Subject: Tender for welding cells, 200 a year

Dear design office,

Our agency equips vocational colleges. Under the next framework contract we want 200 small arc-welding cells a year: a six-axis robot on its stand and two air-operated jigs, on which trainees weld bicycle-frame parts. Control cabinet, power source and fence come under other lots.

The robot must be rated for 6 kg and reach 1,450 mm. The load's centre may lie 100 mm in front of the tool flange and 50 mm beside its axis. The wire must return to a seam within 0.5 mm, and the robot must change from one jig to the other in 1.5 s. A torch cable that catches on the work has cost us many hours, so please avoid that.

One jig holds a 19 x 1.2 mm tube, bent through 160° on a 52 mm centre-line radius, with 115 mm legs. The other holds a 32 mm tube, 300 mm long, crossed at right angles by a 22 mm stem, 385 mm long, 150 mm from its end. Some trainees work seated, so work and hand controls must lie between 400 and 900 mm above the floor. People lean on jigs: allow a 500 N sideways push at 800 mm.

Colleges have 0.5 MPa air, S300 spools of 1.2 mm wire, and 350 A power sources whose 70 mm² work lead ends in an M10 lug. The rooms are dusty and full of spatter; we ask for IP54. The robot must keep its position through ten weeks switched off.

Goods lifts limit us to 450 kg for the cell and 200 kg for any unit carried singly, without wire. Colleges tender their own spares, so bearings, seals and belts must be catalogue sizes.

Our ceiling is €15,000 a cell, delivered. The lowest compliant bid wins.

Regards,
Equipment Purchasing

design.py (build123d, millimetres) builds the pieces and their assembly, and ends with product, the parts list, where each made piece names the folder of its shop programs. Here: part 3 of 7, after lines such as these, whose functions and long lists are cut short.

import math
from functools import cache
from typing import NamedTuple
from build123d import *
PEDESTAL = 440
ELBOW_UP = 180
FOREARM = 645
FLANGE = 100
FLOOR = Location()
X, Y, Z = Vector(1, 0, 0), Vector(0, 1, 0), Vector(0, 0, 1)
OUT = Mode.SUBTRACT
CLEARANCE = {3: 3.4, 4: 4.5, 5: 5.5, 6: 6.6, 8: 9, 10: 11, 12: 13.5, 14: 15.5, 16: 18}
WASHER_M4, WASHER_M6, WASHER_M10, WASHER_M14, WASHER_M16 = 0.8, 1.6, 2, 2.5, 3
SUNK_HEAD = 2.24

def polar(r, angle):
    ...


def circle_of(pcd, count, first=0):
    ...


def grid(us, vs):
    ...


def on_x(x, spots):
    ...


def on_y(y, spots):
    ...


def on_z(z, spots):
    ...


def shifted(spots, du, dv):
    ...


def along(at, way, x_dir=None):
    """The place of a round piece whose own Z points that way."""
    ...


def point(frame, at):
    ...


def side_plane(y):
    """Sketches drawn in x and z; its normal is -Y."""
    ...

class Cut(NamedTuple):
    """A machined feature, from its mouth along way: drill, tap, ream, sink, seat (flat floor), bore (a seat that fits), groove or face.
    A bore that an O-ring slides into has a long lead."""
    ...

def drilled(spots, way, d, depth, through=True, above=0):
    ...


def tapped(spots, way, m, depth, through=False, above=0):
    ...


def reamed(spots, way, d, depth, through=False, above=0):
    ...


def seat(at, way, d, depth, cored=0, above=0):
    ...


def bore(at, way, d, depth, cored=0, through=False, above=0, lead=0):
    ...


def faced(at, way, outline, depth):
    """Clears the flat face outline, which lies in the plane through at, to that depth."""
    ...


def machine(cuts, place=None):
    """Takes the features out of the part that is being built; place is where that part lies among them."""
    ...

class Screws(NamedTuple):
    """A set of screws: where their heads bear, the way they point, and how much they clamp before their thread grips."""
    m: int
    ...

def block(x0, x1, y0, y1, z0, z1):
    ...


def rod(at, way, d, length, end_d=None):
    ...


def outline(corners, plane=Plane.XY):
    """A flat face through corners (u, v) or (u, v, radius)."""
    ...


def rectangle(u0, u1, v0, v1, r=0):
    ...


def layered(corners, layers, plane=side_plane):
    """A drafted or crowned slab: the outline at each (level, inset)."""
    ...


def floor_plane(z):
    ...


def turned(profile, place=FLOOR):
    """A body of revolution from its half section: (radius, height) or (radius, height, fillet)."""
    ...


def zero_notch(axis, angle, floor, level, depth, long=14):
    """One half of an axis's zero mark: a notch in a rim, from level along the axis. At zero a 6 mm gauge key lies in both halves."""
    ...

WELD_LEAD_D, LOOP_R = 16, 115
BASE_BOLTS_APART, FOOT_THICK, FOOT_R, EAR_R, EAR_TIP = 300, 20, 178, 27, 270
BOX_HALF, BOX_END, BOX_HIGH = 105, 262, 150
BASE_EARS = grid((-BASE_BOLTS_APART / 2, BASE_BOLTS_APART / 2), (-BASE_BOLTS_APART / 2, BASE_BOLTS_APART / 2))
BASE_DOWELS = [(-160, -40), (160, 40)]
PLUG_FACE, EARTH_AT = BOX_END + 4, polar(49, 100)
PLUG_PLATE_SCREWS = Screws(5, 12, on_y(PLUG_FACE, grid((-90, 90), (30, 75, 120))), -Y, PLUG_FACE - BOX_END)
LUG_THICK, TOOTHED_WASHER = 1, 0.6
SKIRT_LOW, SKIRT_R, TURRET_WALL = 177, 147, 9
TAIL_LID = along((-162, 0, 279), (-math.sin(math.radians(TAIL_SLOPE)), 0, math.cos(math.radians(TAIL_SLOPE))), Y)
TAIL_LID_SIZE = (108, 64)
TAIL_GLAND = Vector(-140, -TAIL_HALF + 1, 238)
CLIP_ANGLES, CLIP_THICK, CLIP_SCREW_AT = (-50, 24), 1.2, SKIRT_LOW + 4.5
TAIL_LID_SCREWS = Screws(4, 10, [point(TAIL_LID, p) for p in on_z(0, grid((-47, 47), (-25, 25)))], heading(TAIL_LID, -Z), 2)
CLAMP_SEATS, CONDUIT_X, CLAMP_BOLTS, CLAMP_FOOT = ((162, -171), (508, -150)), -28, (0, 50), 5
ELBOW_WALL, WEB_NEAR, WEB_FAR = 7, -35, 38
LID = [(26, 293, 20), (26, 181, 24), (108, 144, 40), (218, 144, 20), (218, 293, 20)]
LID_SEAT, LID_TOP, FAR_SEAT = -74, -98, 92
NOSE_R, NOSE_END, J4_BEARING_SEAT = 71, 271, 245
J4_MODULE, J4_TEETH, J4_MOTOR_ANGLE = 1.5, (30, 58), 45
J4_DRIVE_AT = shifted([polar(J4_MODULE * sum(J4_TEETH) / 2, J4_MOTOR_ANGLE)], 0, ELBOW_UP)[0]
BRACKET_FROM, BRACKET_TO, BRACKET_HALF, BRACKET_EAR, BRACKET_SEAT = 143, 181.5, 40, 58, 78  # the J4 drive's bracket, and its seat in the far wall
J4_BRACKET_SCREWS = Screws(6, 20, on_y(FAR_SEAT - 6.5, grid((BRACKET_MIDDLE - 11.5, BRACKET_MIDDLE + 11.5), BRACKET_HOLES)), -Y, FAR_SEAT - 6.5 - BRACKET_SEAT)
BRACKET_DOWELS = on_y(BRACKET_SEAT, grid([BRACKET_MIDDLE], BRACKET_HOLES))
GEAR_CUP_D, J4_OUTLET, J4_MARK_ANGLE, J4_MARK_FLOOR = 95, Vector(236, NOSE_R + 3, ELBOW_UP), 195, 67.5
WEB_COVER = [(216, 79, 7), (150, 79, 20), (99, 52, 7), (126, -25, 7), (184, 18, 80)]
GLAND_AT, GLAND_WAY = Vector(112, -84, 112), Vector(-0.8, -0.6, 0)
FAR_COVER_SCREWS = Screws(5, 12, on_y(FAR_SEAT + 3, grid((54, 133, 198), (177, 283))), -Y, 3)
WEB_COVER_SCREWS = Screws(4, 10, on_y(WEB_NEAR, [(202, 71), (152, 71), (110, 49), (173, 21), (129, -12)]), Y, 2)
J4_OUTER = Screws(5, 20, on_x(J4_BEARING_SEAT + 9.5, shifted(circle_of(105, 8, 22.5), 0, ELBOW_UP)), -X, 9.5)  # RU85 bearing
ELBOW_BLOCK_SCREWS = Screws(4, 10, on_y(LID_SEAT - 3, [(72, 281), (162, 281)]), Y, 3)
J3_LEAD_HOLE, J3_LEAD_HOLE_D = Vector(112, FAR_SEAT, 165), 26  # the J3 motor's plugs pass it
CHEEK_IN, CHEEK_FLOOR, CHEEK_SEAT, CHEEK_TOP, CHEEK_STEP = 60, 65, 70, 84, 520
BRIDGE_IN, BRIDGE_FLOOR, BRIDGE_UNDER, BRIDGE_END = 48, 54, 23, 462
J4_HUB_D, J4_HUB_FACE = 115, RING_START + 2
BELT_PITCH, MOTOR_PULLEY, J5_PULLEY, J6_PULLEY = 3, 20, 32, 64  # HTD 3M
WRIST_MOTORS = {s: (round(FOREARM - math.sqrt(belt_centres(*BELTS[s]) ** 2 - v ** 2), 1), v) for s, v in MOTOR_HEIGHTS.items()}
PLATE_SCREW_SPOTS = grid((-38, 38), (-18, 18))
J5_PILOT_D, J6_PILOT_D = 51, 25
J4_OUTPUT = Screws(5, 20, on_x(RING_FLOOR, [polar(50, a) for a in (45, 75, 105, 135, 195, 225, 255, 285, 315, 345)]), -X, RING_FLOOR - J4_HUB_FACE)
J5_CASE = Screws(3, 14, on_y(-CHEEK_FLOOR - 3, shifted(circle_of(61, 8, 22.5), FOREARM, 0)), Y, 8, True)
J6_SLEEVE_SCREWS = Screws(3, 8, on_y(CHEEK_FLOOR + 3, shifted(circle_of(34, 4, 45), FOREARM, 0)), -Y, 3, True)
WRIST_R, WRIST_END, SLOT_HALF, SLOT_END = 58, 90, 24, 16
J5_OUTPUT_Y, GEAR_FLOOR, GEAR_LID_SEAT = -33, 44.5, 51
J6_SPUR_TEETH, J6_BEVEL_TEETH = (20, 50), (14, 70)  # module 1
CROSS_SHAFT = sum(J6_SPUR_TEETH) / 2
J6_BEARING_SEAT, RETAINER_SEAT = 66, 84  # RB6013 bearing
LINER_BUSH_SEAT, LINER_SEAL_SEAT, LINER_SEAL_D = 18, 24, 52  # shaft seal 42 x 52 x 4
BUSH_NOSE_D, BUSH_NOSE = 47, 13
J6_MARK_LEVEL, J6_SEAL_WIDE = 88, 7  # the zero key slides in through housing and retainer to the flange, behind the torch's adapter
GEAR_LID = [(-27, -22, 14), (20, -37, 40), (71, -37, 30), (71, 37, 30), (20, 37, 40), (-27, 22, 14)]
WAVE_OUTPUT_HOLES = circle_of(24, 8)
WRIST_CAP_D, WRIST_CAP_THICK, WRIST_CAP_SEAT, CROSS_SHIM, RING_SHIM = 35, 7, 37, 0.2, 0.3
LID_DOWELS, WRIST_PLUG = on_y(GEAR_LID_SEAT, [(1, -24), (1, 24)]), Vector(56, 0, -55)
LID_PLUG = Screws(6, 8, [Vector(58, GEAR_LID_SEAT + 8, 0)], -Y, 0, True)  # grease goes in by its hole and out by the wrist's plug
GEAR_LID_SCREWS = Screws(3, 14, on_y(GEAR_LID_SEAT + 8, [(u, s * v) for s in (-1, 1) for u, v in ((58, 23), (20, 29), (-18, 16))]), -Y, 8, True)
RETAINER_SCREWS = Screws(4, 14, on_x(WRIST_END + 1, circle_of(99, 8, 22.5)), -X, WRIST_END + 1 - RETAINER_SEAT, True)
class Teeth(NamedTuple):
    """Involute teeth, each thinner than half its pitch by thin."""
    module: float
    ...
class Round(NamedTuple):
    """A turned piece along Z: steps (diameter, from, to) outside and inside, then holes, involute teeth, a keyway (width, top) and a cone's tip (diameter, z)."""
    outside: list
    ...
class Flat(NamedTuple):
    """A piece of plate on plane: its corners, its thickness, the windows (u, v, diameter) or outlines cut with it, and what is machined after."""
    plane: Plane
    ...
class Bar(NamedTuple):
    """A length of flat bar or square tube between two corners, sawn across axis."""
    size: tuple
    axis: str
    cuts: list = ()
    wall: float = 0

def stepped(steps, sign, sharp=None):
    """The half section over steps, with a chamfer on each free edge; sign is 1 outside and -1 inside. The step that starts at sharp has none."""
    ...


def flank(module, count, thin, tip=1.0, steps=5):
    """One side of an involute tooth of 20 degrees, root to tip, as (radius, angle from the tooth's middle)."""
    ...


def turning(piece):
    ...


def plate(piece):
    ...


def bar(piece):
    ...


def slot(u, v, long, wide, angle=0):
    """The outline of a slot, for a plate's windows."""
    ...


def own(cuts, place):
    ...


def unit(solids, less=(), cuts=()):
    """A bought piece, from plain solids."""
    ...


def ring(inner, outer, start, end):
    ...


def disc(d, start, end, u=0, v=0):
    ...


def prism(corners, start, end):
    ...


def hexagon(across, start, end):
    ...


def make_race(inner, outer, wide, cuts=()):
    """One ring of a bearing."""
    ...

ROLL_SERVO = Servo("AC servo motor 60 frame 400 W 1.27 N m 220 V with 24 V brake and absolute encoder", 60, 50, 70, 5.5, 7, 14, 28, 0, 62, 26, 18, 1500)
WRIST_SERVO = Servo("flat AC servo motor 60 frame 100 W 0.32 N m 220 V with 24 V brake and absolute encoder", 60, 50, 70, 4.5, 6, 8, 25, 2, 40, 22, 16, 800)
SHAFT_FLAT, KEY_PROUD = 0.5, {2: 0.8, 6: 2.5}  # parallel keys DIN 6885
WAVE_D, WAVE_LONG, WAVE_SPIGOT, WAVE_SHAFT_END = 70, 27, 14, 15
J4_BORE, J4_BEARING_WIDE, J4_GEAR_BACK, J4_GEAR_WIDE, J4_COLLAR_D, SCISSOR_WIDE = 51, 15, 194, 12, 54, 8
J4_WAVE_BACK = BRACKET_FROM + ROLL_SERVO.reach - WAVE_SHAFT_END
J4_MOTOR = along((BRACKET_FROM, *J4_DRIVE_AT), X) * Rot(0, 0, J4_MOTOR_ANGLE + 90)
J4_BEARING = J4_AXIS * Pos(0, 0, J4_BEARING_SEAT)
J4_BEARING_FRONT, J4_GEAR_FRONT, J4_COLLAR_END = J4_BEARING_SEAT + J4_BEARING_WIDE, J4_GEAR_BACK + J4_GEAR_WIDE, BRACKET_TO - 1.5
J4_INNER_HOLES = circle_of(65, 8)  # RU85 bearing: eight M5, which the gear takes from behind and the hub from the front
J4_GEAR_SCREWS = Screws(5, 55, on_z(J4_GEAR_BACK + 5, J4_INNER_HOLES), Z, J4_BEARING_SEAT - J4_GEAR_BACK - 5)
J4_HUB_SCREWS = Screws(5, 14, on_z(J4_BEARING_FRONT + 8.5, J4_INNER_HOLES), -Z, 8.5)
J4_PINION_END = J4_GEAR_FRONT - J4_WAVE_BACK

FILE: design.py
J4_PINION_SCREWS = Screws(4, 20, on_z(WAVE_LONG + 13, WAVE_OUTPUT_HOLES), -Z, 13)
J4_WAVE_SCREWS = Screws(3, 20, on_x(BRACKET_FROM, shifted(circle_of(61, 8, 22.5), *J4_DRIVE_AT)), X, J4_WAVE_BACK - BRACKET_FROM, True)
J4_MOTOR_SCREWS = Screws(5, 14, [point(J4_MOTOR, p) for p in on_z(-ROLL_SERVO.flange, circle_of(ROLL_SERVO.pcd, 4, 45))], X, ROLL_SERVO.flange)
HOOD_SCREWS = Screws(3, 8, on_x(BRACKET_TO + 2.5, shifted(circle_of(88, 2, J4_MOTOR_ANGLE + 90), *J4_DRIVE_AT)), -X, 2.5)
HOOD_BORE, HOOD_ROOF, HOOD_END, HOOD_LAP, HOOD_BARB = 52, J4_GEAR_FRONT + 1, J4_GEAR_FRONT + 2.5, 8, Vector(198, J4_DRIVE_AT[0] + 14, J4_DRIVE_AT[1] - 33)
CUP_BACK, CUP_SEAL_D, CUP_SEAL_WIDE, CUP_WALL = BRACKET_TO + 0.1, 62, 4, 1.5  # shaft seal 54 x 62 x 4
# The J4 gear is split. Four springs turn its scissor half against the pinion's other flanks with 15 N m, more than the torch and its cable ask, so the mesh has no play.
# The springs drop in free while that half stands turned on by SCISSOR_SLACK. A pin spanner then winds it back, and a 4 mm pin through both halves holds their teeth in line;
# the pin is drawn through the cup's plug hole once they mesh.
SPRING_R, SPRING_ANGLES, SPRING_D, SPRING_WIRE, SPRING_COILS, SPRING_FREE, SPRING_FROM, SPRING_TO = 33.5, range(29, 360, 90), 6, 1.2, 6, 16.5, -1.5, 11.5
SCISSOR_SLACK, SPANNER_HOLES, LOCK_HOLE = 7, circle_of(68, 2, 87), polar(37, 157.5)
SPRING_PLACES = [Rot(0, 0, a) * along((SPRING_R, SPRING_FROM, J4_GEAR_BACK - SPRING_D / 2 - 0.15), Y) for a in SPRING_ANGLES]
SPRING_PINS = [point(Rot(0, 0, a), (SPRING_R, SPRING_FROM - 2.5, J4_GEAR_BACK)) for a in SPRING_ANGLES]
SCISSOR_SCREWS, SHOULDER_LONG = on_z(J4_GEAR_BACK, [polar(34, a) for a in (67.5, 247.5, 337.5)]), 4
J4_GEAR_TEETH = Teeth(J4_MODULE, J4_TEETH[1], J4_GEAR_BACK, J4_GEAR_FRONT)
SCISSOR_TURN = math.degrees(4 * J4_GEAR_TEETH.thin / (J4_MODULE * J4_TEETH[1]))
J4_GEAR = Round([(J4_COLLAR_D, J4_COLLAR_END, J4_GEAR_BACK), (J4_MODULE * (J4_TEETH[1] + 2), J4_GEAR_BACK, J4_GEAR_FRONT), (78, J4_GEAR_FRONT, J4_BEARING_SEAT), (54.98, J4_BEARING_SEAT, J4_BEARING_SEAT + 3)],
                [(J4_BORE, J4_COLLAR_END, J4_BEARING_SEAT + 3)], J4_GEAR_SCREWS.clear(recess=5) + reamed(SPRING_PINS, Z, 5, 6) + reamed(on_z(J4_GEAR_BACK, [LOCK_HOLE]), Z, 4, 6) + tapped(SCISSOR_SCREWS, Z, 4, 9), J4_GEAR_TEETH)
SPRING_POCKETS = [cut for a in SPRING_ANGLES for face in [Rot(0, 0, a) * outline(rectangle(SPRING_R - 4.5, SPRING_R + 4.5, -SPRING_TO, SPRING_TO, 1.9), floor_plane(J4_GEAR_BACK))]
                  for cut in faced(face.center(), -Z, face, SPRING_D + 0.3)]
SCISSOR_HOLES = [cut for p in SCISSOR_SCREWS for cut in drilled([p - Z * SCISSOR_WIDE], Z, 5.6, SCISSOR_WIDE) + seat(p - Z * SCISSOR_WIDE, Z, 10, SCISSOR_WIDE - SHOULDER_LONG + 0.05)]
WINDING_HOLES = drilled(on_z(J4_GEAR_BACK - SCISSOR_WIDE, SPANNER_HOLES), Z, 4.2, SCISSOR_WIDE) + reamed(on_z(J4_GEAR_BACK - SCISSOR_WIDE, [LOCK_HOLE]), Z, 4, SCISSOR_WIDE, True)
J4_SCISSOR = Round([(J4_MODULE * (J4_TEETH[1] + 2), J4_GEAR_BACK - SCISSOR_WIDE, J4_GEAR_BACK)], [(J4_COLLAR_D + 0.04, J4_GEAR_BACK - SCISSOR_WIDE, J4_GEAR_BACK)], SPRING_POCKETS + SCISSOR_HOLES + WINDING_HOLES,
                   J4_GEAR_TEETH._replace(start=J4_GEAR_BACK - SCISSOR_WIDE, end=J4_GEAR_BACK))
J4_PINION = Round([(J4_MODULE * (J4_TEETH[0] + 2), WAVE_LONG, J4_PINION_END)], [(WAVE_SPIGOT, WAVE_LONG, J4_PINION_END)], seat((0, 0, J4_PINION_END), -Z, 32, J4_PINION_END - J4_PINION_SCREWS.spots[0].Z, WAVE_SPIGOT) + J4_PINION_SCREWS.clear(),
                  Teeth(J4_MODULE, J4_TEETH[0], WAVE_LONG, J4_PINION_END))
LUG_ANGLE, LUG_WIDE, LUG_DEEP = 292.5, 6, 3  # the notch by which the hub turns the lead carrier
HUB_NOTCH = [cut for face in [Rot(0, 0, LUG_ANGLE) * outline(rectangle(20, 32, -LUG_WIDE / 2, LUG_WIDE / 2, 2.95), floor_plane(J4_HUB_FACE))] for cut in faced(face.center(), -Z, face, LUG_DEEP)]
J4_HUB = Round([(54.98, J4_BEARING_FRONT - 3, J4_BEARING_FRONT), (78, J4_BEARING_FRONT, J4_BEARING_FRONT + 2), (J4_HUB_D - 0.04, J4_BEARING_FRONT + 2, J4_HUB_FACE)], [(J4_BORE, J4_BEARING_FRONT - 3, J4_HUB_FACE)],
               J4_HUB_SCREWS.clear(recess=5.5) + own(J4_OUTPUT.taps(through=12), along((0, 0, 0), X)) + HUB_NOTCH)
# With the pinion's hood the cup is the case of the J4 gears. The seal in its back wall runs on the gear's ground collar.
GEAR_CUP = Round([(GEAR_CUP_D, CUP_BACK, J4_BEARING_SEAT)], [(CUP_SEAL_D, CUP_BACK, CUP_BACK + CUP_SEAL_WIDE), (GEAR_CUP_D - 2 * CUP_WALL, CUP_BACK + CUP_SEAL_WIDE, J4_BEARING_SEAT)],
                 [*seat((J4_DRIVE_AT[0], J4_DRIVE_AT[1] - ELBOW_UP, CUP_BACK), Z, HOOD_BORE, HOOD_ROOF - CUP_BACK, 26), *tapped(on_z(CUP_BACK, [LOCK_HOLE]), Z, 6, CUP_SEAL_WIDE, True),
                  *drilled([(GEAR_CUP_D / 2, 0, J4_OUTLET.X)], -X, 6, CUP_WALL + 1)])
BRACKET_LONG, BRACKET_INNER = BRACKET_TO - BRACKET_FROM, FAR_SEAT - 85
BRACKET_STEPS = [cut for s in (-1, 1) for face in [outline(rectangle(BRACKET_FROM - 11, BRACKET_TO + 11, BRACKET_INNER - 11, BRACKET_SEAT, 10.5), floor_plane(J4_DRIVE_AT[1] + s * BRACKET_EAR))]
                 for cut in faced(face.center(), -Z * s, face, BRACKET_EAR - BRACKET_HALF)]
J4_BRACKET = Bar((BRACKET_FROM, BRACKET_TO, BRACKET_INNER, FAR_SEAT, J4_DRIVE_AT[1] - BRACKET_EAR, J4_DRIVE_AT[1] + BRACKET_EAR), "Z",
                 [*bore((BRACKET_TO, *J4_DRIVE_AT), -X, WAVE_D, BRACKET_TO - J4_WAVE_BACK), *bore((J4_WAVE_BACK, *J4_DRIVE_AT), -X, ROLL_SERVO.pilot, J4_WAVE_BACK - BRACKET_FROM, through=True), *HOOD_SCREWS.taps(),
                  *(cut for x, way in ((BRACKET_TO, -X), (BRACKET_FROM, X)) for cut in seat((x, 0, ELBOW_UP), way, 56, BRACKET_LONG / 2)), *J4_WAVE_SCREWS.clear(), *J4_MOTOR_SCREWS.taps(),
                  *J4_BRACKET_SCREWS.clear(recess=6.5), *reamed([p + Y * (FAR_SEAT - BRACKET_SEAT) for p in BRACKET_DOWELS], -Y, 6.02, FAR_SEAT - BRACKET_SEAT, True), *BRACKET_STEPS])
NOTCH_HALF = J3_LEAD_HOLE_D / 2 + 3
# Its notch passes the J3 leads' grommet, so the cover comes off alone.
FAR_COVER = Flat(side_plane(FAR_SEAT + FAR_COVER_SCREWS.grip), [*LID[:2], (J3_LEAD_HOLE.X - NOTCH_HALF, 149.5, 3), *((J3_LEAD_HOLE.X + s * NOTCH_HALF, J3_LEAD_HOLE.Z + NOTCH_HALF, NOTCH_HALF - 1) for s in (-1, 1)),
                                                                (J3_LEAD_HOLE.X + NOTCH_HALF, LID[3][1], 3), *LID[3:]], FAR_COVER_SCREWS.grip, [(p.X, p.Z, CLEARANCE[5]) for p in FAR_COVER_SCREWS.spots])
WEB_PLATE = Flat(side_plane(WEB_NEAR + 2), WEB_COVER, 2, cuts=WEB_COVER_SCREWS.clear())
TURRET_BLOCK_SCREWS = Screws(4, 10, on_z(0, [(-18, 0), (18, 0)]), -Z, 2)
TAIL_PLATE = Flat(floor_plane(-2), rectangle(-TAIL_LID_SIZE[0] / 2, TAIL_LID_SIZE[0] / 2, -TAIL_LID_SIZE[1] / 2, TAIL_LID_SIZE[1] / 2, 8), 2, cuts=own(TAIL_LID_SCREWS.clear(), TAIL_LID) + TURRET_BLOCK_SCREWS.clear())


def make_j4_gear():
    return turning(J4_GEAR)


def make_j4_pinion():
    return turning(J4_PINION)


def make_j4_hub():
    return turning(J4_HUB)


def make_j4_scissor_gear():
    return turning(J4_SCISSOR)


def make_scissor_spring():
    return unit([ring(SPRING_D - 2 * SPRING_WIRE, SPRING_D, 0, SPRING_TO - SPRING_FROM)])


def make_shoulder_screw():
    """Its shoulder stands on z = 0."""
    return unit([disc(4, -7, 0), disc(5, 0, SHOULDER_LONG), disc(9, SHOULDER_LONG, SCISSOR_WIDE)], [hexagon(2.5, SCISSOR_WIDE - 2.5, SCISSOR_WIDE)])


def make_j4_bracket():
    return bar(J4_BRACKET)


def make_gear_cup():
    return turning(GEAR_CUP)


def make_pinion_hood():
    """Its saddle laps the gear cup round the opening, and is bonded to it with sealant."""
    plane = Plane.YZ.offset(BRACKET_TO)
    with BuildPart() as part:
        with BuildSketch(plane):
            with Locations(J4_DRIVE_AT):
                SlotOverall(96, 12, rotation=J4_MOTOR_ANGLE + 90)
        extrude(amount=HOOD_SCREWS.grip)
        add([rod((BRACKET_TO, *J4_DRIVE_AT), X, HOOD_BORE + 4, HOOD_END - BRACKET_TO), rod(HOOD_BARB, Z, 6, 14)])
        add(rod((BRACKET_TO, *J4_DRIVE_AT), X, HOOD_BORE + 2 * HOOD_LAP, HOOD_END - BRACKET_TO) & rod((BRACKET_TO, 0, ELBOW_UP), X, GEAR_CUP_D + 4.3, 40))
        add([rod((BRACKET_TO, *J4_DRIVE_AT), X, HOOD_BORE, HOOD_ROOF - BRACKET_TO), rod((BRACKET_TO, 0, ELBOW_UP), X, GEAR_CUP_D + 0.3, 40), rod(HOOD_BARB, Z, 2.5, 16)], mode=OUT)
        machine(HOOD_SCREWS.clear())
    return part.part


def make_far_cover():
    return plate(FAR_COVER)


def make_web_cover():
    return plate(WEB_PLATE)


def make_tail_cover():
    return plate(TAIL_PLATE)


def make_j4_outer_ring():
    return make_race(85, 120, J4_BEARING_WIDE, own(J4_OUTER.clear(recess=5.5), J4_BEARING))


def make_j4_inner_ring():
    return make_race(55, 84.6, J4_BEARING_WIDE, tapped(on_z(0, J4_INNER_HOLES), Z, 5, J4_BEARING_WIDE, True))


# ---------------------------------------------------------------- J5 and J6 belt drives, in F4; their round pieces point outward from the middle plane
CARTRIDGE_IN, CARTRIDGE_OUT, INPUT_D, PULLEY_IN, PULLEY_OUT = 52.5, 68, 8, 68.5, 78.5
CARTRIDGE_BEARINGS = (CARTRIDGE_IN, CARTRIDGE_OUT - 6)  # sealed 698 bearings
CARTRIDGE_SEAL_D, CARTRIDGE_SEAL_WIDE, CARTRIDGE_SEAL_BACK = 15, 3, CARTRIDGE_BEARINGS[1] - 0.25  # between them a shaft seal 8 x 15 x 3 keeps the grease off the belt
INPUT_KEY, KEY_LONG, END_WASHER_D, INPUT_END, END_FLOAT = 2, 8, 12, PULLEY_OUT - 2, 0.1  # the washer bears on the shaft's end, so the bearings keep their play
END_SCREW = Screws(3, 8, [Vector(0, 0, PULLEY_OUT)], -Z, PULLEY_OUT - INPUT_END, True)
BELT_WIDE, BELT_THICK, PITCH_LINE = 6, 1.3, 0.38
PIVOT = {s: along((FOREARM, 0, 0), Y * s, X) for s in (-1, 1)}
MOTOR_AXIS = {s: along((u, 0, v), Y * s, X) for s, (u, v) in WRIST_MOTORS.items()}
WRIST_MOTOR = {s: axis * Pos(0, 0, BRIDGE_FLOOR) for s, axis in MOTOR_AXIS.items()}
WRIST_MOTOR_SCREWS = Screws(4, 10, on_z(-WRIST_SERVO.flange, circle_of(WRIST_SERVO.pcd, 4, 45)), Z, WRIST_SERVO.flange)
J5_WAVE = along((FOREARM, -CHEEK_IN, 0), Y, X)
J5_FLEXSPLINE = along((0, -CHEEK_IN, 0), Y, X)
CARTRIDGE_BORE = [(19, CARTRIDGE_IN, CARTRIDGE_IN + 6), (CARTRIDGE_SEAL_D, CARTRIDGE_IN + 6, CARTRIDGE_BEARINGS[1]), (19, CARTRIDGE_BEARINGS[1], CARTRIDGE_OUT)]
J5_SLEEVE = Round([(J5_PILOT_D - 0.04, CARTRIDGE_IN, CHEEK_FLOOR), (70, CHEEK_FLOOR, CARTRIDGE_OUT)], CARTRIDGE_BORE, own(J5_CASE.clear(end=3), PIVOT[-1]))
J6_SLEEVE = Round([(J6_PILOT_D - 0.02, CARTRIDGE_IN, CHEEK_FLOOR), (43, CHEEK_FLOOR, CARTRIDGE_OUT)], CARTRIDGE_BORE, own(J6_SLEEVE_SCREWS.clear(), PIVOT[1]))
MOTOR_PLATE = Flat(Plane.XY, rectangle(-45.5, 45.5, -31, 31, 8), 4, [(0, 0, WRIST_SERVO.pilot + 0.4), *(slot(u, v, 9, 4.5) for u, v in PLATE_SCREW_SPOTS)], WRIST_MOTOR_SCREWS.taps(through=4))


def shaft_flat(start, end):
    return faced((INPUT_D / 2, 0, 0), -X, outline(rectangle(-9, 9, start, end, 3.5), Plane.YZ.offset(INPUT_D / 2)), SHAFT_FLAT)


def key_outline(end):
    """A pulley's key, or its seat, on the shaft's surface."""
    return outline(rectangle(-INPUT_KEY / 2, INPUT_KEY / 2, INPUT_END - END_FLOAT - KEY_LONG, end, INPUT_KEY / 2 - 0.01), Plane.YZ.offset(INPUT_D / 2))


KEY_SUNK = INPUT_KEY - KEY_PROUD[INPUT_KEY]
PULLEY_END_CUTS = faced((INPUT_D / 2, 0, 0), -X, key_outline(INPUT_END + 3), KEY_SUNK) + END_SCREW.taps()
J5_SHAFT_END = CHEEK_IN - WAVE_SHAFT_END
J5_SHAFT = Round([(INPUT_D, J5_SHAFT_END, 51.2), (11, 51.2, CARTRIDGE_IN), (INPUT_D, CARTRIDGE_IN, INPUT_END)],
                 cuts=shaft_flat(J5_SHAFT_END - 5, 51.1) + PULLEY_END_CUTS + tapped([(0, 0, J5_SHAFT_END)], Z, 4, 9.5))
J6_THINNING = 0.02

J6_SHAFT = Round([(J6_SPUR_TEETH[0] + 2, GEAR_FLOOR + 0.5, GEAR_LID_SEAT - 0.5), (11, GEAR_LID_SEAT - 0.5, CARTRIDGE_IN), (INPUT_D, CARTRIDGE_IN, INPUT_END)],
                 cuts=PULLEY_END_CUTS, teeth=Teeth(1, J6_SPUR_TEETH[0], GEAR_FLOOR + 0.5, GEAR_LID_SEAT - 0.5, J6_THINNING))
PULLEY_MIDDLE = (PULLEY_IN + PULLEY_OUT) / 2
PULLEY_SCREW = along((WRIST_SERVO.key_top + 3, 0, PULLEY_MIDDLE - 1), X)


def pulley_radius(teeth):
    return teeth * BELT_PITCH / (2 * math.pi) - PITCH_LINE


def pulley_tap(teeth):
    r = pulley_radius(teeth)
    return tapped([(r, 0, PULLEY_SCREW.position.Z)], -X, 3, r - INPUT_D / 2, True)


def make_pulley(teeth):
    """It is keyed, with a set screw on the key. Only the motor's pulley has flanges; the belt is hooked over it and slid on to the other from the side."""
    r, rim = pulley_radius(teeth), 0.8 * (teeth == MOTOR_PULLEY)
    grooves = [disc(1.8, PULLEY_IN + rim, PULLEY_OUT - rim, *p) for p in circle_of(2 * r - 0.6, teeth, 180 / teeth)]
    flanges = [disc(2 * r + 4, z, z + rim) for z in (PULLEY_IN, PULLEY_OUT - rim) if rim]
    keyway = block(0, WRIST_SERVO.key_top + 0.2, -INPUT_KEY / 2 - 0.005, INPUT_KEY / 2 + 0.005, CARTRIDGE_OUT, PULLEY_OUT)
    recess = [] if rim else [disc(END_WASHER_D + 0.4, INPUT_END - END_FLOAT, PULLEY_OUT)]
    return unit([disc(2 * r, PULLEY_IN, PULLEY_OUT), disc(11.4, CARTRIDGE_OUT, PULLEY_IN), *flanges], [disc(INPUT_D + 0.02, CARTRIDGE_OUT, PULLEY_OUT), keyway, *recess, *grooves], pulley_tap(teeth))


def make_pulley_key():
    return unit([Solid.extrude(key_outline(INPUT_END - END_FLOAT).translate(-X * KEY_SUNK), X * INPUT_KEY)])


def make_end_washer():
    return unit([disc(END_WASHER_D, INPUT_END, PULLEY_OUT)], cuts=END_SCREW.clear())


def make_belt(s, teeth):
    def band(grown):
        a, b = Vector(*WRIST_MOTORS[s]), Vector(FOREARM, 0)
        small, large = pulley_radius(MOTOR_PULLEY) + grown, pulley_radius(teeth) + grown
        way, lean = (b - a).normalized(), (small - large) / (b - a).length
        up, down = (way * lean + Z.cross(way) * k * math.sqrt(1 - lean ** 2) for k in (1, -1))
        edges = [Edge.make_line(a + up * small, b + up * large), Edge.make_three_point_arc(b + up * large, b + way * large, b + down * large),
                 Edge.make_line(b + down * large, a + down * small), Edge.make_three_point_arc(a + down * small, a - way * small, a + up * small)]
        return Solid.extrude(side_plane(s * PULLEY_MIDDLE - BELT_WIDE / 2) * Face(Wire(edges)), Y * BELT_WIDE)
    return unit([band(BELT_THICK)], [band(0)])


def make_j5_sleeve():
    return turning(J5_SLEEVE)


def make_j6_sleeve():
    return turning(J6_SLEEVE)


def make_j5_shaft():
    return turning(J5_SHAFT)


def make_j6_pinion_shaft():
    return turning(J6_SHAFT)


def make_motor_plate():
    return plate(MOTOR_PLATE)


# ---------------------------------------------------------------- J6: spur pair, bevel pair and hollow output, in F5
J6_AXIS, CROSS_AXIS = along((0, 0, 0), X), along((CROSS_SHAFT, 0, 0), Y, X)
LINER_D, LINER_WALL, J6_BEARING_WIDE, FLANGE_D, BEVEL_FACE, RING_GEAR_WEB = 42, 1, 13, 70, 6, 44
WRIST_BORE, LINER_START, LINER_END, LINER_LEAD = LINER_D + 0.1, LINER_SEAL_SEAT - 2.5, FLANGE - 2, (0.55, 2)
BEVEL_THINNING = 0.01  # the pair is lapped, and set by its shims to 0.02 of play
NIP = 0.2  # left open under the retainer and the ring gear, so that their screws clamp the bearing's rings
J6_BEARING_FRONT = J6_BEARING_SEAT + J6_BEARING_WIDE
CROSS_BEARINGS = (GEAR_FLOOR - 6, GEAR_LID_SEAT)  # 698 bearings
RING_GEAR_SCREWS = Screws(3, 25, on_z(RING_GEAR_WEB, circle_of(51, 6)), Z, J6_BEARING_SEAT - 3 + NIP - RING_GEAR_WEB, True)
ADAPTER_END, FLANGE_PCD = FLANGE + 22, 56
FLANGE_HOLES = circle_of(FLANGE_PCD, 8)  # the flange of hollow-wrist welding robots: eight M4 on 56
FLANGE_SCREWS = Screws(4, 30, on_z(ADAPTER_END, FLANGE_HOLES[:6] + FLANGE_HOLES[7:]), -Z, ADAPTER_END - FLANGE)
FLANGE_DOWEL = (*polar(FLANGE_PCD / 2, 112.5), FLANGE)
J6_OUTPUT = Round([(59.98, J6_BEARING_SEAT - 3 + NIP, J6_BEARING_FRONT), (FLANGE_D - 0.03, J6_BEARING_FRONT, FLANGE)], [(WRIST_BORE, J6_BEARING_SEAT - 3 + NIP, LINER_END), (LINER_D - 2 * LINER_WALL, LINER_END, FLANGE)],
                  RING_GEAR_SCREWS.taps() + tapped(on_z(FLANGE, FLANGE_HOLES), -Z, 4, 9.5) + reamed([FLANGE_DOWEL], -Z, 4, 6) + zero_notch(FLOOR, 90, 32.5, FLANGE, J6_MARK_LEVEL - FLANGE))
RETAINER = Round([(89.96, J6_BEARING_FRONT, RETAINER_SEAT + NIP), (109.4, RETAINER_SEAT + NIP, WRIST_END + 1)], [(80, J6_BEARING_FRONT, J6_MARK_LEVEL - J6_SEAL_WIDE), (85, J6_MARK_LEVEL - J6_SEAL_WIDE, WRIST_END + 1)],
                 own(RETAINER_SCREWS.clear(), J6_AXIS) + zero_notch(FLOOR, 90, 39, WRIST_END + 1, J6_MARK_LEVEL - WRIST_END - 1, 20))
J6_WHEEL = Round([(11, GEAR_FLOOR, GEAR_FLOOR + 0.5), (J6_SPUR_TEETH[1] + 2, GEAR_FLOOR + 0.5, GEAR_LID_SEAT - 0.5), (11, GEAR_LID_SEAT - 0.5, GEAR_LID_SEAT)], [(7.99, GEAR_FLOOR, GEAR_LID_SEAT)],
                 teeth=Teeth(1, J6_SPUR_TEETH[1], GEAR_FLOOR + 0.5, GEAR_LID_SEAT - 0.5, J6_THINNING), keyway=(2.02, 5))
GEAR_LID_TOP = GEAR_LID_SEAT + 8
# Both bearing seats and the dowel holes are cut from the inside, in one set-up.
GEAR_PLATE = Flat(side_plane(GEAR_LID_TOP), GEAR_LID, 8, [(0, 0, 32)], [*bore((0, GEAR_LID_SEAT, 0), Y, 36.98, 7, 32), *bore((CROSS_SHAFT, GEAR_LID_SEAT, 0), Y, 19, 6 + CROSS_SHIM), *seat((CROSS_SHAFT, GEAR_LID_SEAT + 6, 0), Y, 14, 0.7),
                  *reamed(LID_DOWELS, Y, 4.02, 8, True), *GEAR_LID_SCREWS.clear(), *LID_PLUG.taps(through=8), Cut("sink", LID_PLUG.spots[0], -Y, SUNK_HEAD * LID_PLUG.m, 0)])


def bevel_teeth(count, mate, tip):
    """Straight bevel teeth of module 1 about Z, with the cones' apex at the origin, and the root cone's toe and heel as (radius, height)."""
    cone = math.atan2(count, mate)
    heel, outward = Vector(count / 2, 0, mate / 2), Vector(math.cos(cone), 0, -math.sin(cone))
    virtual, toe = count / math.cos(cone), 1 - BEVEL_FACE / heel.length
    side = [(r * math.cos(a) - virtual / 2, r * math.sin(a)) for r, a in flank(1, virtual, BEVEL_THINNING, tip, 5)]
    side = [(-1.6, side[0][1]), *side]
    section = [heel + outward * h + Y * w for h, w in side] + [heel + outward * h - Y * w for h, w in side[::-1]]
    tooth = Solid.make_loft([Wire.make_polygon([p * k for p in section]) for k in (toe, 1)], ruled=True)
    root = heel - outward * 1.25
    return [tooth.rotate(Axis.Z, 360 * k / count) for k in range(count)], [(root.X * k, root.Z * k) for k in (toe - 0.004, 1.004)]


def make_bevel_pinion():
    teeth, (toe, heel) = bevel_teeth(*J6_BEVEL_TEETH, 1)
    end = CROSS_BEARINGS[1] + 6
    return unit([turned([(0, toe[1]), toe, heel, (5.5, heel[1] + 0.5), (5.5, CROSS_BEARINGS[0]), (4.003, CROSS_BEARINGS[0]), (4.003, end), (0, end)]), *teeth], [block(2.8, 5, -1, 1, GEAR_FLOOR + 0.25, GEAR_LID_SEAT - 0.25)])


def make_bevel_ring():
    teeth, (toe, heel) = bevel_teeth(*J6_BEVEL_TEETH[::-1], 0.75)
    web, back, end = RING_GEAR_WEB - CROSS_SHAFT, J6_BEARING_SEAT - RING_SHIM - CROSS_SHAFT, J6_BEARING_SEAT - 3 - CROSS_SHAFT
    body = turned([(WRIST_BORE / 2, web), (toe[0], web), toe, heel, (heel[0], back), (30.01, back), (30.01, end), (WRIST_BORE / 2, end)])
    return unit([body, *teeth], cuts=own(RING_GEAR_SCREWS.clear(above=5), Pos(0, 0, CROSS_SHAFT)))


def make_wheel_key():
    return unit([block(2.8, 4.8, -1, 1, GEAR_FLOOR + 0.25, GEAR_LID_SEAT - 0.25)])


def make_j6_output_shaft():
    return turning(J6_OUTPUT)


def make_j6_liner():
    """It keeps the torch cable off the bevel gears, and their grease in. Its tapered end opens the seal's lip."""
    r, (taper, long) = LINER_D / 2, LINER_LEAD
    return unit([turned([(r - LINER_WALL, LINER_START), (r - taper, LINER_START), (r, LINER_START + long), (r, LINER_END), (r - LINER_WALL, LINER_END)])])


def make_wrist_cap():
    r = WRIST_CAP_D / 2
    return unit([turned([(0, 0), (r, 0), (r, WRIST_CAP_THICK), (r - 1.5, WRIST_CAP_THICK), (r - 1.5, 1.5), (0, 1.5)])])


def make_liner_bush():
    """The torch cable bends over its flared mouth, clear of the liner's edge."""
    lip, room, rim, nose, step = LINER_D / 2 - LINER_WALL - 0.3, LINER_D / 2 + 0.6, LINER_SEAL_D / 2 - 0.2, BUSH_NOSE_D / 2, LINER_START - 0.5
    return unit([turned([(lip, LINER_BUSH_SEAT - 1, 10), (nose - 1.5, BUSH_NOSE, 1), (nose, BUSH_NOSE), (nose, LINER_BUSH_SEAT), (rim, LINER_BUSH_SEAT), (rim, LINER_SEAL_SEAT), (room, LINER_SEAL_SEAT), (room, step), (lip, step, 0.8)])])


def make_j6_retainer():
    return turning(RETAINER)


def make_j6_wheel():
    return turning(J6_WHEEL)


def make_gear_lid():
    return plate(GEAR_PLATE)


# ---------------------------------------------------------------- torch and its mount, along the J6 axis
TORCH_D, CLAMP_FROM, CLAMP_TO, BAR_FROM, BAR_NEAR, BAR_SEAT, BAR_FAR, INSULATOR_FROM, COLLAR_END = 30, 180, 228, FLANGE + 1, -23, -31, -46, 170, 236
NECK_D, NECK_BEND_AT, NECK_BEND, NECK_RADIUS, NOZZLE_FROM, TIP_AT = 18, 380, 30, 70, 69, 143
BAR_SCREWS = Screws(5, 25, on_y(BAR_FAR, grid((-9, 9), (BAR_FROM + 5.5, ADAPTER_END - 5.5))), Y, BAR_SEAT - BAR_FAR)
BAR_DOWELS, CLAMP_DOWELS = on_y(BAR_SEAT, [(0, BAR_FROM + 4), (0, ADAPTER_END - 4)]), on_y(BAR_NEAR, [(9, CLAMP_FROM + 12), (-9, CLAMP_TO - 12)])
TORCH_DOWEL = Vector(*polar(18.5, -45), CLAMP_TO)  # it clocks the torch's neck
SADDLE_SCREWS = Screws(5, 25, [Vector(u, BAR_FAR + 5, z) for u, z in ((-9, CLAMP_FROM + 12), (9, CLAMP_TO - 12))], Y, BAR_NEAR - BAR_FAR - 5)
PINCH_SCREWS = Screws(5, 30, [Vector(-15, 21, z) for z in (CLAMP_FROM + 13, CLAMP_TO - 13)], X, 17)
ADAPTER = Round([(74, FLANGE - 4, ADAPTER_END)], [(FLANGE_D + 0.02, FLANGE - 4, FLANGE), (WRIST_BORE, FLANGE, ADAPTER_END)],
                [*FLANGE_SCREWS.clear(), *reamed([FLANGE_DOWEL], Z, 4.02, 6), *faced((0, -37, 0), Y, outline(rectangle(-32, 32, BAR_FROM, ADAPTER_END + 12, 6.5), side_plane(-37)), 37 + BAR_SEAT),
                 *BAR_SCREWS.taps(through=14), *reamed(BAR_DOWELS, Y, 4, 6)])
TORCH_BAR = Bar((-15, 15, BAR_FAR, BAR_NEAR, BAR_FROM, CLAMP_TO), "Z",
                [*faced((0, BAR_NEAR, 0), -Y, outline(rectangle(-26, 26, BAR_FROM - 11, CLAMP_FROM, 10.5), side_plane(BAR_NEAR)), BAR_NEAR - BAR_SEAT), *reamed(BAR_DOWELS + CLAMP_DOWELS, -Y, 4.02, 7),
                 *BAR_SCREWS.clear(), *SADDLE_SCREWS.clear(recess=5)])
TORCH_CLAMP = Bar((-20, 20, BAR_NEAR, 28, CLAMP_FROM, CLAMP_TO), "Z", [*bore((0, 0, CLAMP_TO), -Z, TORCH_D, CLAMP_TO - CLAMP_FROM, through=True), *tapped(SADDLE_SCREWS.at(SADDLE_SCREWS.grip), Y, 5, 12, True),
                  *faced((0, 28, 0), -Y, outline(rectangle(-2.5, 2.5, CLAMP_FROM - 5, CLAMP_TO + 5, 2.45), side_plane(28)), 14), *PINCH_SCREWS.clear(recess=5, end=13), *tapped(PINCH_SCREWS.at(17.5), X, 5, 17.5, True),
                  *reamed(CLAMP_DOWELS, Y, 4, 6), *reamed([TORCH_DOWEL], -Z, 4, 6)])
NECK_CORNER = Vector(0, 0, NECK_BEND_AT)
NECK_WAY = Vector(0, -math.sin(math.radians(NECK_BEND)), math.cos(math.radians(NECK_BEND)))
NOZZLE = along(NECK_CORNER, NECK_WAY)


def make_torch_adapter():
    return turning(ADAPTER)


def make_torch_bar():
    return bar(TORCH_BAR)


def make_torch_clamp():
    return bar(TORCH_CLAMP)


def make_torch_cable_end():
    return unit([turned([(2, 120), (14, 120), (14, 138), (14.8, 139), (14.8, 153), (12, 154), (12, 158), (2, 158)])])


def make_torch_body():
    return unit([hexagon(22, 158, INSULATOR_FROM), disc(24, INSULATOR_FROM, COLLAR_END), disc(36, COLLAR_END, 252)], [disc(4, 158, 252)])


def make_torch_insulator():
    """It keeps the welding current 3 mm from the clamp, and so out of the arm's bearings. Its collar is the torch's stop."""
    return unit([ring(24, TORCH_D - 0.02, INSULATOR_FROM, CLAMP_TO), ring(24, 44, CLAMP_TO, COLLAR_END)], [rod(TORCH_DOWEL, Z, 4.02, 4.5)])


def make_shock_sensor():
    return unit([prism(rectangle(-23, 23, -23, 23, 10), 252, 286), block(-11, 11, 20, 34, 250, 284), disc(48, 286, 291)], [disc(4, 250, 291)])


def make_sensor_boot():
    return unit([turned([(2, 291), (21, 291), (23, 295, 2), (19, 299, 1.5), (22, 303, 2), (17, 308, 1.5), (18, 312), (2, 312)])])


def make_neck_nut():
    return unit([disc(26, 312, 322), hexagon(33, 322, 344), disc(28, 344, 347), rod((-15, 0, 333), -X, 7, 5)], [disc(4, 312, 347)])


def make_torch_neck():
    with BuildPart() as part:
        with BuildLine() as path:
            FilletPolyline((0, 0, 347), NECK_CORNER, NECK_CORNER + NECK_WAY * (NOZZLE_FROM - 14), radius=NECK_RADIUS)
        with BuildSketch(floor_plane(347)):
            Circle(NECK_D / 2)
            Circle(2, mode=OUT)
        sweep(path=path.line)
    return part.part


def make_nozzle_seat():
    """The contact tip in its holder, which lets the shielding gas out through four holes."""
    return unit([turned([(2, NOZZLE_FROM - 14), (10, NOZZLE_FROM - 14), (10, NOZZLE_FROM), (6, NOZZLE_FROM), (6, TIP_AT - 36), (3, TIP_AT - 30), (3, TIP_AT + 1), (0.6, TIP_AT + 3), (0.6, TIP_AT - 30), (2, TIP_AT - 32)])],
                [rod((*polar(1, a), TIP_AT - 42), (*polar(1, a), 0), 2, 6) for a in range(0, 360, 90)])


def make_gas_nozzle():
    return unit([turned([(6, NOZZLE_FROM), (10, NOZZLE_FROM), (10, NOZZLE_FROM + 22), (11, NOZZLE_FROM + 23), (11, NOZZLE_FROM + 36), (10, NOZZLE_FROM + 37), (10, TIP_AT - 16), (8, TIP_AT), (6.5, TIP_AT), (8.5, TIP_AT - 17), (8.5, NOZZLE_FROM + 20), (6, NOZZLE_FROM + 18)])])


# ---------------------------------------------------------------- pedestal: welded steel, on the floor
FLOOR_PLATE_SIZE, TOP_PLATE_SIZE, PEDESTAL_PLATE, PEDESTAL_TUBE, PEDESTAL_WALL = 600, 376, 15, 250, 8
OUTER_SLOTS, INNER_SLOTS, FLOOR_SLOT_SIZE = 258, 185, (40, 19)
FLOOR_SLOTS = [p for p in grid((-OUTER_SLOTS, 0, OUTER_SLOTS), (-OUTER_SLOTS, 0, OUTER_SLOTS)) if any(p)] + grid((-INNER_SLOTS, INNER_SLOTS), (-INNER_SLOTS, INNER_SLOTS))
ANCHORS = [(OUTER_SLOTS, -OUTER_SLOTS), (-OUTER_SLOTS, OUTER_SLOTS)]
BASE_BOLTS = Screws(16, 60, on_z(FOOT_THICK + WASHER_M16, BASE_EARS), -Z, WASHER_M16 + FOOT_THICK + PEDESTAL_PLATE)


def square(size, r=0):
    return rectangle(-size / 2, size / 2, -size / 2, size / 2, r)


FLOOR_PLATE = Flat(Plane.XY, square(FLOOR_PLATE_SIZE, 3), PEDESTAL_PLATE, [slot(u, v, *FLOOR_SLOT_SIZE, math.degrees(math.atan2(v, u))) for u, v in FLOOR_SLOTS])
PEDESTAL_COLUMN = Bar((-PEDESTAL_TUBE / 2, PEDESTAL_TUBE / 2, -PEDESTAL_TUBE / 2, PEDESTAL_TUBE / 2, PEDESTAL_PLATE, PEDESTAL - PEDESTAL_PLATE), "Z", wall=PEDESTAL_WALL)
TOP_PLATE = Flat(floor_plane(PEDESTAL - PEDESTAL_PLATE), square(TOP_PLATE_SIZE, 3), PEDESTAL_PLATE, [(*p, CLEARANCE[16]) for p in BASE_EARS], reamed(on_z(PEDESTAL, BASE_DOWELS), -Z, 12, PEDESTAL_PLATE, True))


def make_floor_plate():
    return plate(FLOOR_PLATE)


def make_pedestal_column():
    return bar(PEDESTAL_COLUMN)


def make_top_plate():
    return plate(TOP_PLATE)


def make_stud(d, long):
    return unit([turned(stepped([(d, -long, 0)], 1) + [(0, 0), (0, -long)])])


# ---------------------------------------------------------------- connector plate and encoder battery, in F0
class Han(NamedTuple):
    """A rectangular connector: where it stands, the lengths of its housing and of its panel cut-out."""
    at: tuple
    long: float
    cut_out: float
    holes: float

    @property
    def place(self):
        """Its X points away from the other connector."""
        return along((self.at[0], PLUG_FACE, self.at[1]), Y, X * math.copysign(1, self.at[0]))


# Power and signal connectors differ in size, so neither hood fits the other's socket. Their levers lie outward, and a hand passes between their hoods.
POWER_PLUG, SIGNAL_PLUG = Han((51, 75), 72, 60, 83), Han((-51, 90), 59, 48, 70)  # Han 10B and Han 6B
PLUGS = (POWER_PLUG, SIGNAL_PLUG)
WELD_SOCKET_AT, GAS_INLET_AT, BOARD_AT, BOARD_SIZE, BOARD_THICK, STANDOFF = (0, 46), (-51, 39), (0, 93), (62, 44), 1.6, 8
BOARD_HOLES, HOLDER_PEGS, BOARD_PLUG = grid((-27, 27), (-18, 18)), [(-23.2, 10), (23.2, -2)], (10, -17)
BOARD = along((BOARD_AT[0], PLUG_FACE - STANDOFF, BOARD_AT[1]), -Y, X)
SOCKET_SCREWS = Screws(4, 8, on_y(PLUG_FACE + 4, [p for h in PLUGS for p in shifted(grid((-16, 16), (-h.holes / 2, h.holes / 2)), *h.at)]), -Y, 4)
BOARD_SCREWS = Screws(3, 8, on_z(BOARD_THICK, BOARD_HOLES), -Z, BOARD_THICK)
PLUG_PLATE = Flat(side_plane(PLUG_FACE), rectangle(-100, 100, 16, 140, 14), PLUG_FACE - BOX_END,
                  [*((p.X, p.Z, CLEARANCE[5]) for p in PLUG_PLATE_SCREWS.spots), *(rectangle(u - 17.5, u + 17.5, v - long / 2, v + long / 2, 3) for (u, v), _, long, _ in PLUGS), (*WELD_SOCKET_AT, 24.4), (*GAS_INLET_AT, 12.4)],
                  SOCKET_SCREWS.taps(through=PLUG_FACE - BOX_END) + drilled(on_y(PLUG_FACE, shifted(BOARD_HOLES, *BOARD_AT)), -Y, 4.2, PLUG_FACE - BOX_END))


def make_plug_plate():
    return plate(PLUG_PLATE)


def make_panel_socket(h):
    """Bulkhead housing with its insert and its one locking lever, a stirrup along one side; the panel's face is z = 0."""
    half, insert = h.long / 2, h.cut_out / 2 - 2
    cheek = [(-6, 10, 4), (33, 22, 2), (33, 38, 2), (-6, 40, 4)]
    lever = [*(layered(cheek, [(s * half, 0), (s * (half + 1.2), 0)]) for s in (-1, 1)), block(29, 33, -half, half, 25, 35)]
    return unit([prism(rectangle(-21.5, 21.5, -h.holes / 2 - 5, h.holes / 2 + 5, 4), 0, 4), prism(rectangle(-21.5, 21.5, -half, half, 4), 4, 28), block(-17, 17, -insert, insert, -16, 0), *lever],
                [prism(rectangle(-18, 18, 4 - half, half - 4, 2), 12, 28)], drilled(on_z(4, grid((-16, 16), (-h.holes / 2, h.holes / 2))), -Z, CLEARANCE[4], 4))


def make_plug_hood(h):
    """The hood of the cabinet's cable, with its gland."""
    half = h.long / 2
    return unit([prism(rectangle(-21.5, 21.5, -half, half, 6), 28, 80), prism(rectangle(-17.9, 17.9, 4.1 - half, half - 4.1, 2), 14, 28), hexagon(30, 80, 90), disc(27, 90, 104)], [disc(15, 84, 104)])


def make_weld_socket():
    return unit([disc(34, 0, 16), disc(24, -11, 0), disc(18, -24, -11)], [disc(13, -2, 16)])


def make_gas_inlet():
    return unit([disc(12, -14, 0), hexagon(14, 0, 6), disc(12, 6, 16)], [disc(4, -14, 16)])


def make_earth_lug():
    """It lies under the plane z = 0, with its barrel along Y."""
    return unit([disc(10, -LUG_THICK, 0), block(-2.5, 2.5, 0, 12, -LUG_THICK, 0), rod((0, 10, -3), Y, 5.6, 10)], [disc(5.3, -LUG_THICK, 0)])


def make_standoff():
    return unit([ring(3, 4.2, 0, STANDOFF)])


def make_battery_board():
    return plate(Flat(Plane.XY, rectangle(-BOARD_SIZE[0] / 2, BOARD_SIZE[0] / 2, -BOARD_SIZE[1] / 2, BOARD_SIZE[1] / 2), BOARD_THICK, [(*p, 3.2) for p in BOARD_HOLES] + [(*p, 2.6) for p in HOLDER_PEGS]))


# ---------------------------------------------------------------- harness fittings
CONDUIT_D, CONDUIT_GRIP, FITTING_NECK, ELBOW_BEND = 36, 0.5, 38, 34
CLAMP_WIDE, CLAMP_HALF, CLAMP_SPLIT, CLAMP_EAR, WELD_LEAD_AT = 30, 34, 31, 7, (30, 9)
CLAMPS = [along((CONDUIT_X, y, z), Z, X) * Rot(180, 0, 0) for z, y in CLAMP_SEATS]
CAP_SCREWS = on_y(CLAMP_SPLIT + CLAMP_EAR, [(-26, 0), (26, 0)])
CLIP_RING = (SKIRT_R + 1 + CLIP_THICK + WELD_LEAD_D / 2, 0, SKIRT_LOW + 23)
TURRET_BLOCK_SIZE, ELBOW_BLOCK_SIZE = (-30, 30, -13, 13, -26, -2), (54, 182, LID_SEAT - ELBOW_BLOCK_SCREWS.grip, -46, 244, 274)
TAIL_FITTING = along(TAIL_GLAND, -Y, X)
ELBOW_FITTING = along(GLAND_AT, GLAND_WAY, Z)
TORCH_CABLE_D, TORCH_CORE_D = 36, 25  # the ribbed cover starts at the forearm; behind it the cable is bare
GUIDE_D, GUIDE_BORE, GUIDE_END, FEEDER_LEAD_AT, GAS_LINE_AT = 35, 32, 150, (25, -5), (-25, -5)
WRIST_LEADS, WRIST_LEAD_R, WRIST_LEADS_APART, CARRIER_ENTRY, CARRIER_EXIT = ((1, False), (1, True), (-1, True), (-1, False)), 22.3, 22, 215, 90  # (side, power)
WRIST_LEAD_D = {True: 6, False: 5}  # six cores for motor, earth and brake; three pairs for the encoder
CARRIER_BACK, CARRIER_D, CARRIER_TUBE, CARRIER_TIE, CARRIER_RING_D, CARRIER_RING_END = 136, 53.6, 38, 140, 55, J4_HUB_FACE + 8
CARRIER_COLLARS = ((CARRIER_BACK, J4_COLLAR_END + 4), (J4_HUB_FACE - 12, J4_HUB_FACE))
CARRIER_SCREWS = on_z(CARRIER_RING_END, circle_of(43, 2, -10))
J3_LEADS_AT = [J3_LEAD_HOLE + X * u for u in (-4.5, 4.5)]


def make_conduit_saddle():
    """It grips the conduit under its cap, and lies over the weld lead."""
    with BuildPart() as part:
        with BuildSketch(floor_plane(-CLAMP_WIDE / 2)):
            add(outline([(-CLAMP_HALF, 0), (CLAMP_BOLTS[1] + 9, 0), (CLAMP_BOLTS[1] + 9, CLAMP_FOOT), (CLAMP_HALF + 9, CLAMP_FOOT), (CLAMP_HALF + 9, 22, 8), (CLAMP_HALF, CLAMP_SPLIT), (-CLAMP_HALF, CLAMP_SPLIT)]))
            with Locations((0, CLAMP_SPLIT)):
                Circle((CONDUIT_D - CONDUIT_GRIP) / 2, mode=OUT)
            with Locations((WELD_LEAD_AT[0], 0)):
                SlotCenterToCenter(2 * WELD_LEAD_AT[1], WELD_LEAD_D + 0.2, rotation=90, mode=OUT)
        extrude(amount=CLAMP_WIDE)
        machine([*seat((0, CLAMP_SPLIT, 0), -Y, 13, CLAMP_SPLIT - CLAMP_FOOT), *drilled(on_y(CLAMP_FOOT, grid(CLAMP_BOLTS, [0])), -Y, CLEARANCE[6], CLAMP_FOOT),
                 *drilled([p - Y * CLAMP_EAR for p in CAP_SCREWS], -Y, 3.2, 10)])
    return part.part


def make_conduit_cap():
    with BuildPart() as part:
        with BuildSketch(floor_plane(-CLAMP_WIDE / 2)):
            add(outline([(-CLAMP_HALF, CLAMP_SPLIT), (CLAMP_HALF, CLAMP_SPLIT), (CLAMP_HALF, CLAMP_SPLIT + 17, 7), (12, CLAMP_SPLIT + 24, 20), (-12, CLAMP_SPLIT + 24, 20), (-CLAMP_HALF, CLAMP_SPLIT + 17, 7)]))
            with Locations((0, CLAMP_SPLIT)):
                Circle((CONDUIT_D - CONDUIT_GRIP) / 2, mode=OUT)
        extrude(amount=CLAMP_WIDE)
        machine([*(cut for p in CAP_SCREWS for cut in seat(p + Y * 16, -Y, 9, 16)), *drilled(CAP_SCREWS, -Y, 4.6, CLAMP_EAR)])
    return part.part


def make_p_clip():
    r, _, z = CLIP_RING
    eye = lambda d: rod((r, -6, z), Y, d, 12)
    return unit([eye(WELD_LEAD_D + 2 * CLIP_THICK + 0.1), block(SKIRT_R + 1, SKIRT_R + 1 + CLIP_THICK, -6, 6, SKIRT_LOW + 0.5, z)], [eye(WELD_LEAD_D + 0.1)], drilled([(SKIRT_R + 1 + CLIP_THICK, 0, CLIP_SCREW_AT)], -X, CLEARANCE[4], CLIP_THICK))


def make_straight_fitting():
    return unit([disc(36, -11, 0), turned([(0, 0), (24, 0), (24, 14, 3), (22, 16), (22, 26), (24, 28), (24, 44, 3), (0, 44)])], [disc(29, -11, 20), disc(CONDUIT_D + 0.4, 20, 44)])


def make_swivel_stud():
    """It is screwed home alone; the elbow then snaps on at any angle."""
    return unit([disc(36, -9, 0), hexagon(45, 0, 10), disc(36, 10, 24), turned([(17, 19), (18.6, 19), (18, 22), (17, 22)])], [disc(29, -9, 24)])


def make_elbow_fitting():
    """It leaves the wall along Z and turns to X."""
    high = FITTING_NECK + ELBOW_BEND
    bend = lambda d: Solid.revolve(Face(Wire.make_circle(d / 2, Plane((0, 0, FITTING_NECK)))), 90, Axis((ELBOW_BEND, 0, FITTING_NECK), Y))
    socket = turned([(0, 0), (26, 0, 3), (29, 8, 3), (29, 26, 2), (23, 30), (23, 44, 3), (0, 44)], along((ELBOW_BEND - 2, 0, high), X))
    return unit([disc(44, 10, FITTING_NECK), bend(44), socket],
                [disc(36.05, 10, 24), disc(37.3, 19, 22), disc(29, 24, FITTING_NECK), bend(29), rod((ELBOW_BEND, 0, high), X, 29, 10), rod((ELBOW_BEND + 10, 0, high), X, CONDUIT_D + 0.4, 40)])


def make_turret_plug_block():
    return unit([block(*TURRET_BLOCK_SIZE)], cuts=TURRET_BLOCK_SCREWS.taps())
